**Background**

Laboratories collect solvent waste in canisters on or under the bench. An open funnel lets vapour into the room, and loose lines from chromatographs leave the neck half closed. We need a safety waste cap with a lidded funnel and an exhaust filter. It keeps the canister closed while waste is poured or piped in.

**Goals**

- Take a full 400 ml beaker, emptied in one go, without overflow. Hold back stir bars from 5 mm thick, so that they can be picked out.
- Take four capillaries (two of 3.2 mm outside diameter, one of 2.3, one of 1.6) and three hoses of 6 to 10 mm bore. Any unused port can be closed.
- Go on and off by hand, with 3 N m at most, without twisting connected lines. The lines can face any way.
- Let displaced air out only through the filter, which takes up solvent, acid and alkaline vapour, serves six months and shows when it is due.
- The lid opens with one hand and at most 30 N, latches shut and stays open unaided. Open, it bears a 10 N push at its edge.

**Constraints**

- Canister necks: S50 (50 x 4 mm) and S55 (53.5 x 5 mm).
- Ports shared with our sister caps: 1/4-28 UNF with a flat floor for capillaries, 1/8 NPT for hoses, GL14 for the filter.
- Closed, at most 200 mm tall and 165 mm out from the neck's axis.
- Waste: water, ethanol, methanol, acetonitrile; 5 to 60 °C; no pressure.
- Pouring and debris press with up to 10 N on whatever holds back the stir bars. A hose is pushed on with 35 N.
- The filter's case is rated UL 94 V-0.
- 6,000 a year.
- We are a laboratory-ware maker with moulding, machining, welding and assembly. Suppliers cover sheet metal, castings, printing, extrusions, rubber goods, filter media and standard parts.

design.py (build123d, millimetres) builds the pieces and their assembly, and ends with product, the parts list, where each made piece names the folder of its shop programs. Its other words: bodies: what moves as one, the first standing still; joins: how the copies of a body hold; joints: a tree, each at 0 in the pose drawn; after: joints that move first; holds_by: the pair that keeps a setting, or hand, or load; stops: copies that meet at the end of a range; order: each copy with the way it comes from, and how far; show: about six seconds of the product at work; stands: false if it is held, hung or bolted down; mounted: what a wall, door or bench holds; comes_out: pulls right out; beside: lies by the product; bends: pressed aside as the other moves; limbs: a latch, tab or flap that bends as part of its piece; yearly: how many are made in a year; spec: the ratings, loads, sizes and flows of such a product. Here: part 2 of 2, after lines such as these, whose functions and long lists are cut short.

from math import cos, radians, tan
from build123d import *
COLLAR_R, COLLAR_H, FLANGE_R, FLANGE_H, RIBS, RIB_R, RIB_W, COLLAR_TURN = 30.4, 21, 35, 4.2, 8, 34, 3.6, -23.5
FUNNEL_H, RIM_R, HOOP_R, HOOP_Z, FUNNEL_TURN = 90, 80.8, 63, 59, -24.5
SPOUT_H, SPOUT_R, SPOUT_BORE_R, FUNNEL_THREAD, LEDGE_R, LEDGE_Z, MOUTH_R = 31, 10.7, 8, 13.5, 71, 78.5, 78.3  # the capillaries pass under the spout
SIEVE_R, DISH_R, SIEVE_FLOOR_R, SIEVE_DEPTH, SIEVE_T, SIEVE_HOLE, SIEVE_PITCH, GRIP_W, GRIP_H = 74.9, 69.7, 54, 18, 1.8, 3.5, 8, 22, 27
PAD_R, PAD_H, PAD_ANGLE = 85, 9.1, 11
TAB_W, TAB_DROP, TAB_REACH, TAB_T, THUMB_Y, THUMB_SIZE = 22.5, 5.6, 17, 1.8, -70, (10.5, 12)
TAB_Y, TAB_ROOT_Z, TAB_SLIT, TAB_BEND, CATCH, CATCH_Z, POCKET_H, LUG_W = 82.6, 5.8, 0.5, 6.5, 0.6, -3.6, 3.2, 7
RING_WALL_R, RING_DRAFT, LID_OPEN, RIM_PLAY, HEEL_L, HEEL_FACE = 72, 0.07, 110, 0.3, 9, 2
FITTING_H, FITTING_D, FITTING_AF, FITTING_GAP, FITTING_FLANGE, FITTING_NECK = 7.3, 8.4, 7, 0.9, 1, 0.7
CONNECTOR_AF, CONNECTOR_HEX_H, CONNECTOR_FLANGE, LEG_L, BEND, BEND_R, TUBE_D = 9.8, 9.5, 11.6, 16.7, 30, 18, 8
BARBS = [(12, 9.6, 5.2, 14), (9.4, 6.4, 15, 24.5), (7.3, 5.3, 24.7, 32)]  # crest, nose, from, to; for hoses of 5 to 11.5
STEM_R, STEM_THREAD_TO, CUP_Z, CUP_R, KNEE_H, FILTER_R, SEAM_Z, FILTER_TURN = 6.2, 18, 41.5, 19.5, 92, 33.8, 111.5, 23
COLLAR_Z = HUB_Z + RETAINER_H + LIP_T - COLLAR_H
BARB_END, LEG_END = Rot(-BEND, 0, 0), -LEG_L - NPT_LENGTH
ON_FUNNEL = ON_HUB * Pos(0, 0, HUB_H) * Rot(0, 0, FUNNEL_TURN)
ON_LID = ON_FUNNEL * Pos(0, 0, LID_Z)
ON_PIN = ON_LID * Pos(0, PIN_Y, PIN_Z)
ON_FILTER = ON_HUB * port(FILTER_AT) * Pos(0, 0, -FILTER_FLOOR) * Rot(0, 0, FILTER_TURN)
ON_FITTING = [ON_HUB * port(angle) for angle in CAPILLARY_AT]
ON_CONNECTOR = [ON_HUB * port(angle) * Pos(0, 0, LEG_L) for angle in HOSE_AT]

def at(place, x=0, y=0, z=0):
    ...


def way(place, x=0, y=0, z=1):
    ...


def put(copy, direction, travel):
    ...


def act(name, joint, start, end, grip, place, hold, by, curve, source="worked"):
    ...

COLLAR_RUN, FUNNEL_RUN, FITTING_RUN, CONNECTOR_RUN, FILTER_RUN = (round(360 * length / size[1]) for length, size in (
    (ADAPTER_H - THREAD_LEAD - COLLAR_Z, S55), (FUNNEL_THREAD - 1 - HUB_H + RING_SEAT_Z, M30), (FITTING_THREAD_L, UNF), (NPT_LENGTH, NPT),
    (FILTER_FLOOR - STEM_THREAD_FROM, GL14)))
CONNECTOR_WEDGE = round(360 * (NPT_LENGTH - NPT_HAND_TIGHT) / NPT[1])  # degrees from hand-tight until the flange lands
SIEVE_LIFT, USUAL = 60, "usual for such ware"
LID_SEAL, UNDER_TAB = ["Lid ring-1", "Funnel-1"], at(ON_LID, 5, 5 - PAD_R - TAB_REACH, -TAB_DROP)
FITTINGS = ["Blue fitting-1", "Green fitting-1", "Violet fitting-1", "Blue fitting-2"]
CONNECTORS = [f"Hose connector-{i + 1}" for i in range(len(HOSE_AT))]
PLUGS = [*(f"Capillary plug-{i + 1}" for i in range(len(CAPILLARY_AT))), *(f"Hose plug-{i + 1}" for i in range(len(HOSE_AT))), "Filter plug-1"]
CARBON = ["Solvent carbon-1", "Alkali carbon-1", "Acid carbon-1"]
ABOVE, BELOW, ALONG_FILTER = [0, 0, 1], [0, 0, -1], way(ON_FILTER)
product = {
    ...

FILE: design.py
    "order": [
        {"put": ["Adapter-1"]},
        put("Canister seal-1", BELOW, 20),
        {"group": "cap", "steps": [{"put": ["Hub-1"]}, put("Neck seal-1", BELOW, 10), put("Collar-1", BELOW, 20)]},
        put("@cap", ABOVE, 20),
        *(put(copy, way(place), 15) for copy, place in zip(FITTINGS, ON_FITTING)),
        *(put(copy, way(place), 15) for copy, place in zip(CONNECTORS, ON_CONNECTOR)),
        put("Funnel O-ring-1", ABOVE, 10),
        put("Funnel-1", ABOVE, 60),
        put("Sieve-1", ABOVE, 35),
        {"group": "lid", "steps": [{"put": ["Lid-1"]}, put("Lid ring-1", BELOW, 15), put("Hinge leaf-1", BELOW, 15), put("Hinge pin-1", way(ON_PIN, 1, 0, 0), 50)]},
        put("@lid", ABOVE, 30),
        {"put": ["Hinge screw-1", "Hinge screw-2"], "from": way(ON_PIN, 0, 1, 0), "travel": 15},
        {"group": "filter", "steps": [{"put": ["Filter housing-1"]}, put("Pre-filter-1", ALONG_FILTER, 85), *(put(layer, ALONG_FILTER, 85) for layer in CARBON),
                                      put("Membrane-1", ALONG_FILTER, 10), put("Splash cap-1", ALONG_FILTER, 20), put("Change indicator-1", ALONG_FILTER, 10),
                                      put("Stem O-ring-1", way(ON_FILTER, z=-1), 10)]},
        put("@filter", ALONG_FILTER, 20),
        {"put": PLUGS, "from": [0, 1, 0], "travel": 30},
        put("Stem O-ring-2", ABOVE, 10),
    ],
    "show": [{"move": move, "seconds": seconds} for move, seconds in (
        ({"tab": TAB_BEND}, 0.3), ({"lid": LID_OPEN}, 1.2), ({"tab": 0}, 0.1), ({"sieve": SIEVE_LIFT}, 0.9), ({"sieve": 0}, 0.9),
        ({"tab": TAB_BEND}, 0.1), ({"lid": 0}, 1.2), ({"tab": 0}, 0.2), ({"swivel": 60}, 0.7), ({"swivel": 0}, 0.7))],
    "spec": {
        "size": [None, None, 180],
        "mates": [["Hub-1", "1/4-28 port"], ["Violet fitting-1", "1/4-28 fitting"], ["Filter housing-1", "GL14 neck"], ["Hub-1", "GL14 cap"],
                  ["Hub-1", "1/8 NPT"], ["Hose connector-1", "1/8 NPT"]],
        "wetted": ["Funnel-1", "Sieve-1", "Lid-1", "Lid ring-1", "Hub-1", "Adapter-1", *FITTINGS, *CONNECTORS, *PLUGS],  # the filter and the seals meet vapour
        "meets": ["water", "ethanol", "methanol", "acetonitrile"],
        "range_c": [5, 60],
        "flows": [
            {"of": "waste solvent", "bar": 0.01, "in": at(ON_FUNNEL, 0, 25, LEDGE_Z), "out": [0, 0, 5], "bore": SIEVE_HOLE},
            {"of": "waste solvent", "bar": 0.1, "in": at(ON_CONNECTOR[0] * BARB_END, z=BARBS[-1][3] - 1), "out": [0, 0, 5], "bore": 3},
            {"of": "waste solvent", "bar": 0.1, "in": at(ON_FITTING[0], z=FITTING_H - 1), "out": [0, 0, 5], "bore": 3},
            # The air goes on through the porous discs and the carbon, which are drawn solid, to the cap's windows
            {"of": "air", "bar": 0.01, "in": [0, 0, 5], "out": at(ON_FILTER, z=CUP_Z - 2), "bore": 5},
        ],
        "loads": [{"on": "Sieve-1", "newtons": 10, "way": BELOW}, {"on": "Hose connector-1", "newtons": 35, "way": way(ON_CONNECTOR[0] * BARB_END, z=-1)}],
        "acts": [
            act("screw cap", "collar", COLLAR_RUN, 0, "Collar-1", [0, -COLLAR_R, COLLAR_Z + 12], "Adapter-1", [["Neck seal-1", "Adapter-1"], ["Collar-1", "Hub-1"]],
                [[COLLAR_RUN, 40], [30, 60], [15, 1200], [0, 2500]]),
            act("screw funnel in", "funnel", FUNNEL_RUN, 0, "Funnel-1", at(ON_FUNNEL, HOOP_R, 0, HOOP_Z), "Hub-1", [["Funnel O-ring-1", "Funnel-1"], ["Funnel-1", "Hub-1"]],
                [[FUNNEL_RUN, 20], [40, 30], [5, 700], [0, 1500]], USUAL),
            act("fitting nut", "fitting", FITTING_RUN, 0, "Violet fitting-1", at(ON_FITTING[2], FITTING_AF / 2, 0, 4), "Hub-1", [["Violet fitting-1", "Hub-1"]],
                [[FITTING_RUN, 10], [120, 20], [60, 100], [0, 200]], USUAL),
            act("screw connector in", "connector", CONNECTOR_RUN, 0, "Hose connector-1", at(ON_CONNECTOR[0], CONNECTOR_AF / 2, 0, 5 - LEG_L), "Hub-1",
                [["Hose connector-1", "Hub-1"]], [[CONNECTOR_RUN, 10], [CONNECTOR_WEDGE, 20], [0, 400]], USUAL),
            {"act": "hose on barb", "mate": "hose 6 mm bore", "grip": "Hose connector-1", "at": at(ON_CONNECTOR[0] * BARB_END, z=BARBS[-1][3]), "hold": "Hub-1",
             "by": ["the hose stretching over the barb"], "curve": [[0, 0], [3, 8], [7, 30], [9, 22], [12, 35]], "source": USUAL},
            act("screw filter in", "filter", FILTER_RUN, 0, "Filter housing-1", at(ON_FILTER, 0, FILTER_R, KNEE_H + 10), "Hub-1", [["Stem O-ring-1", "Hub-1"], ["Filter housing-1", "Hub-1"]],
                [[FILTER_RUN, 40], [55, 40], [5, 250], [0, 700]], USUAL),
            act("lid latch", "tab", 0, TAB_BEND, "Lid-1", UNDER_TAB, "Funnel-1", ["tab"], [[0, 0], [TAB_BEND, 17]]),
            act("swing lid open", "lid", 0, LID_OPEN, "tab", UNDER_TAB, "Funnel-1", [LID_SEAL], [[0, 0], [0.1, 12], [1.2, 10], [3, 2], [20, 0.4], [90, 0], [LID_OPEN, -0.1]]),
            act("lift sieve", "sieve", 0, SIEVE_LIFT, "Sieve-1", at(ON_FUNNEL, 0, -0.9, LEDGE_Z + 6), "Funnel-1", ["weight"], [[0, 0.35], [SIEVE_LIFT, 0.35]]),
            act("snap cap close", "lid", LID_OPEN, 0, "Lid-1", at(ON_LID, 0, THUMB_Y, PAD_H), "Funnel-1", [["Lid-1", "Funnel-1"], LID_SEAL],
                [[LID_OPEN, 0.1], [90, 0], [20, -0.4], [3, 2], [1.5, 15], [0.4, 18], [0, 11]]),
        ],
    },
}
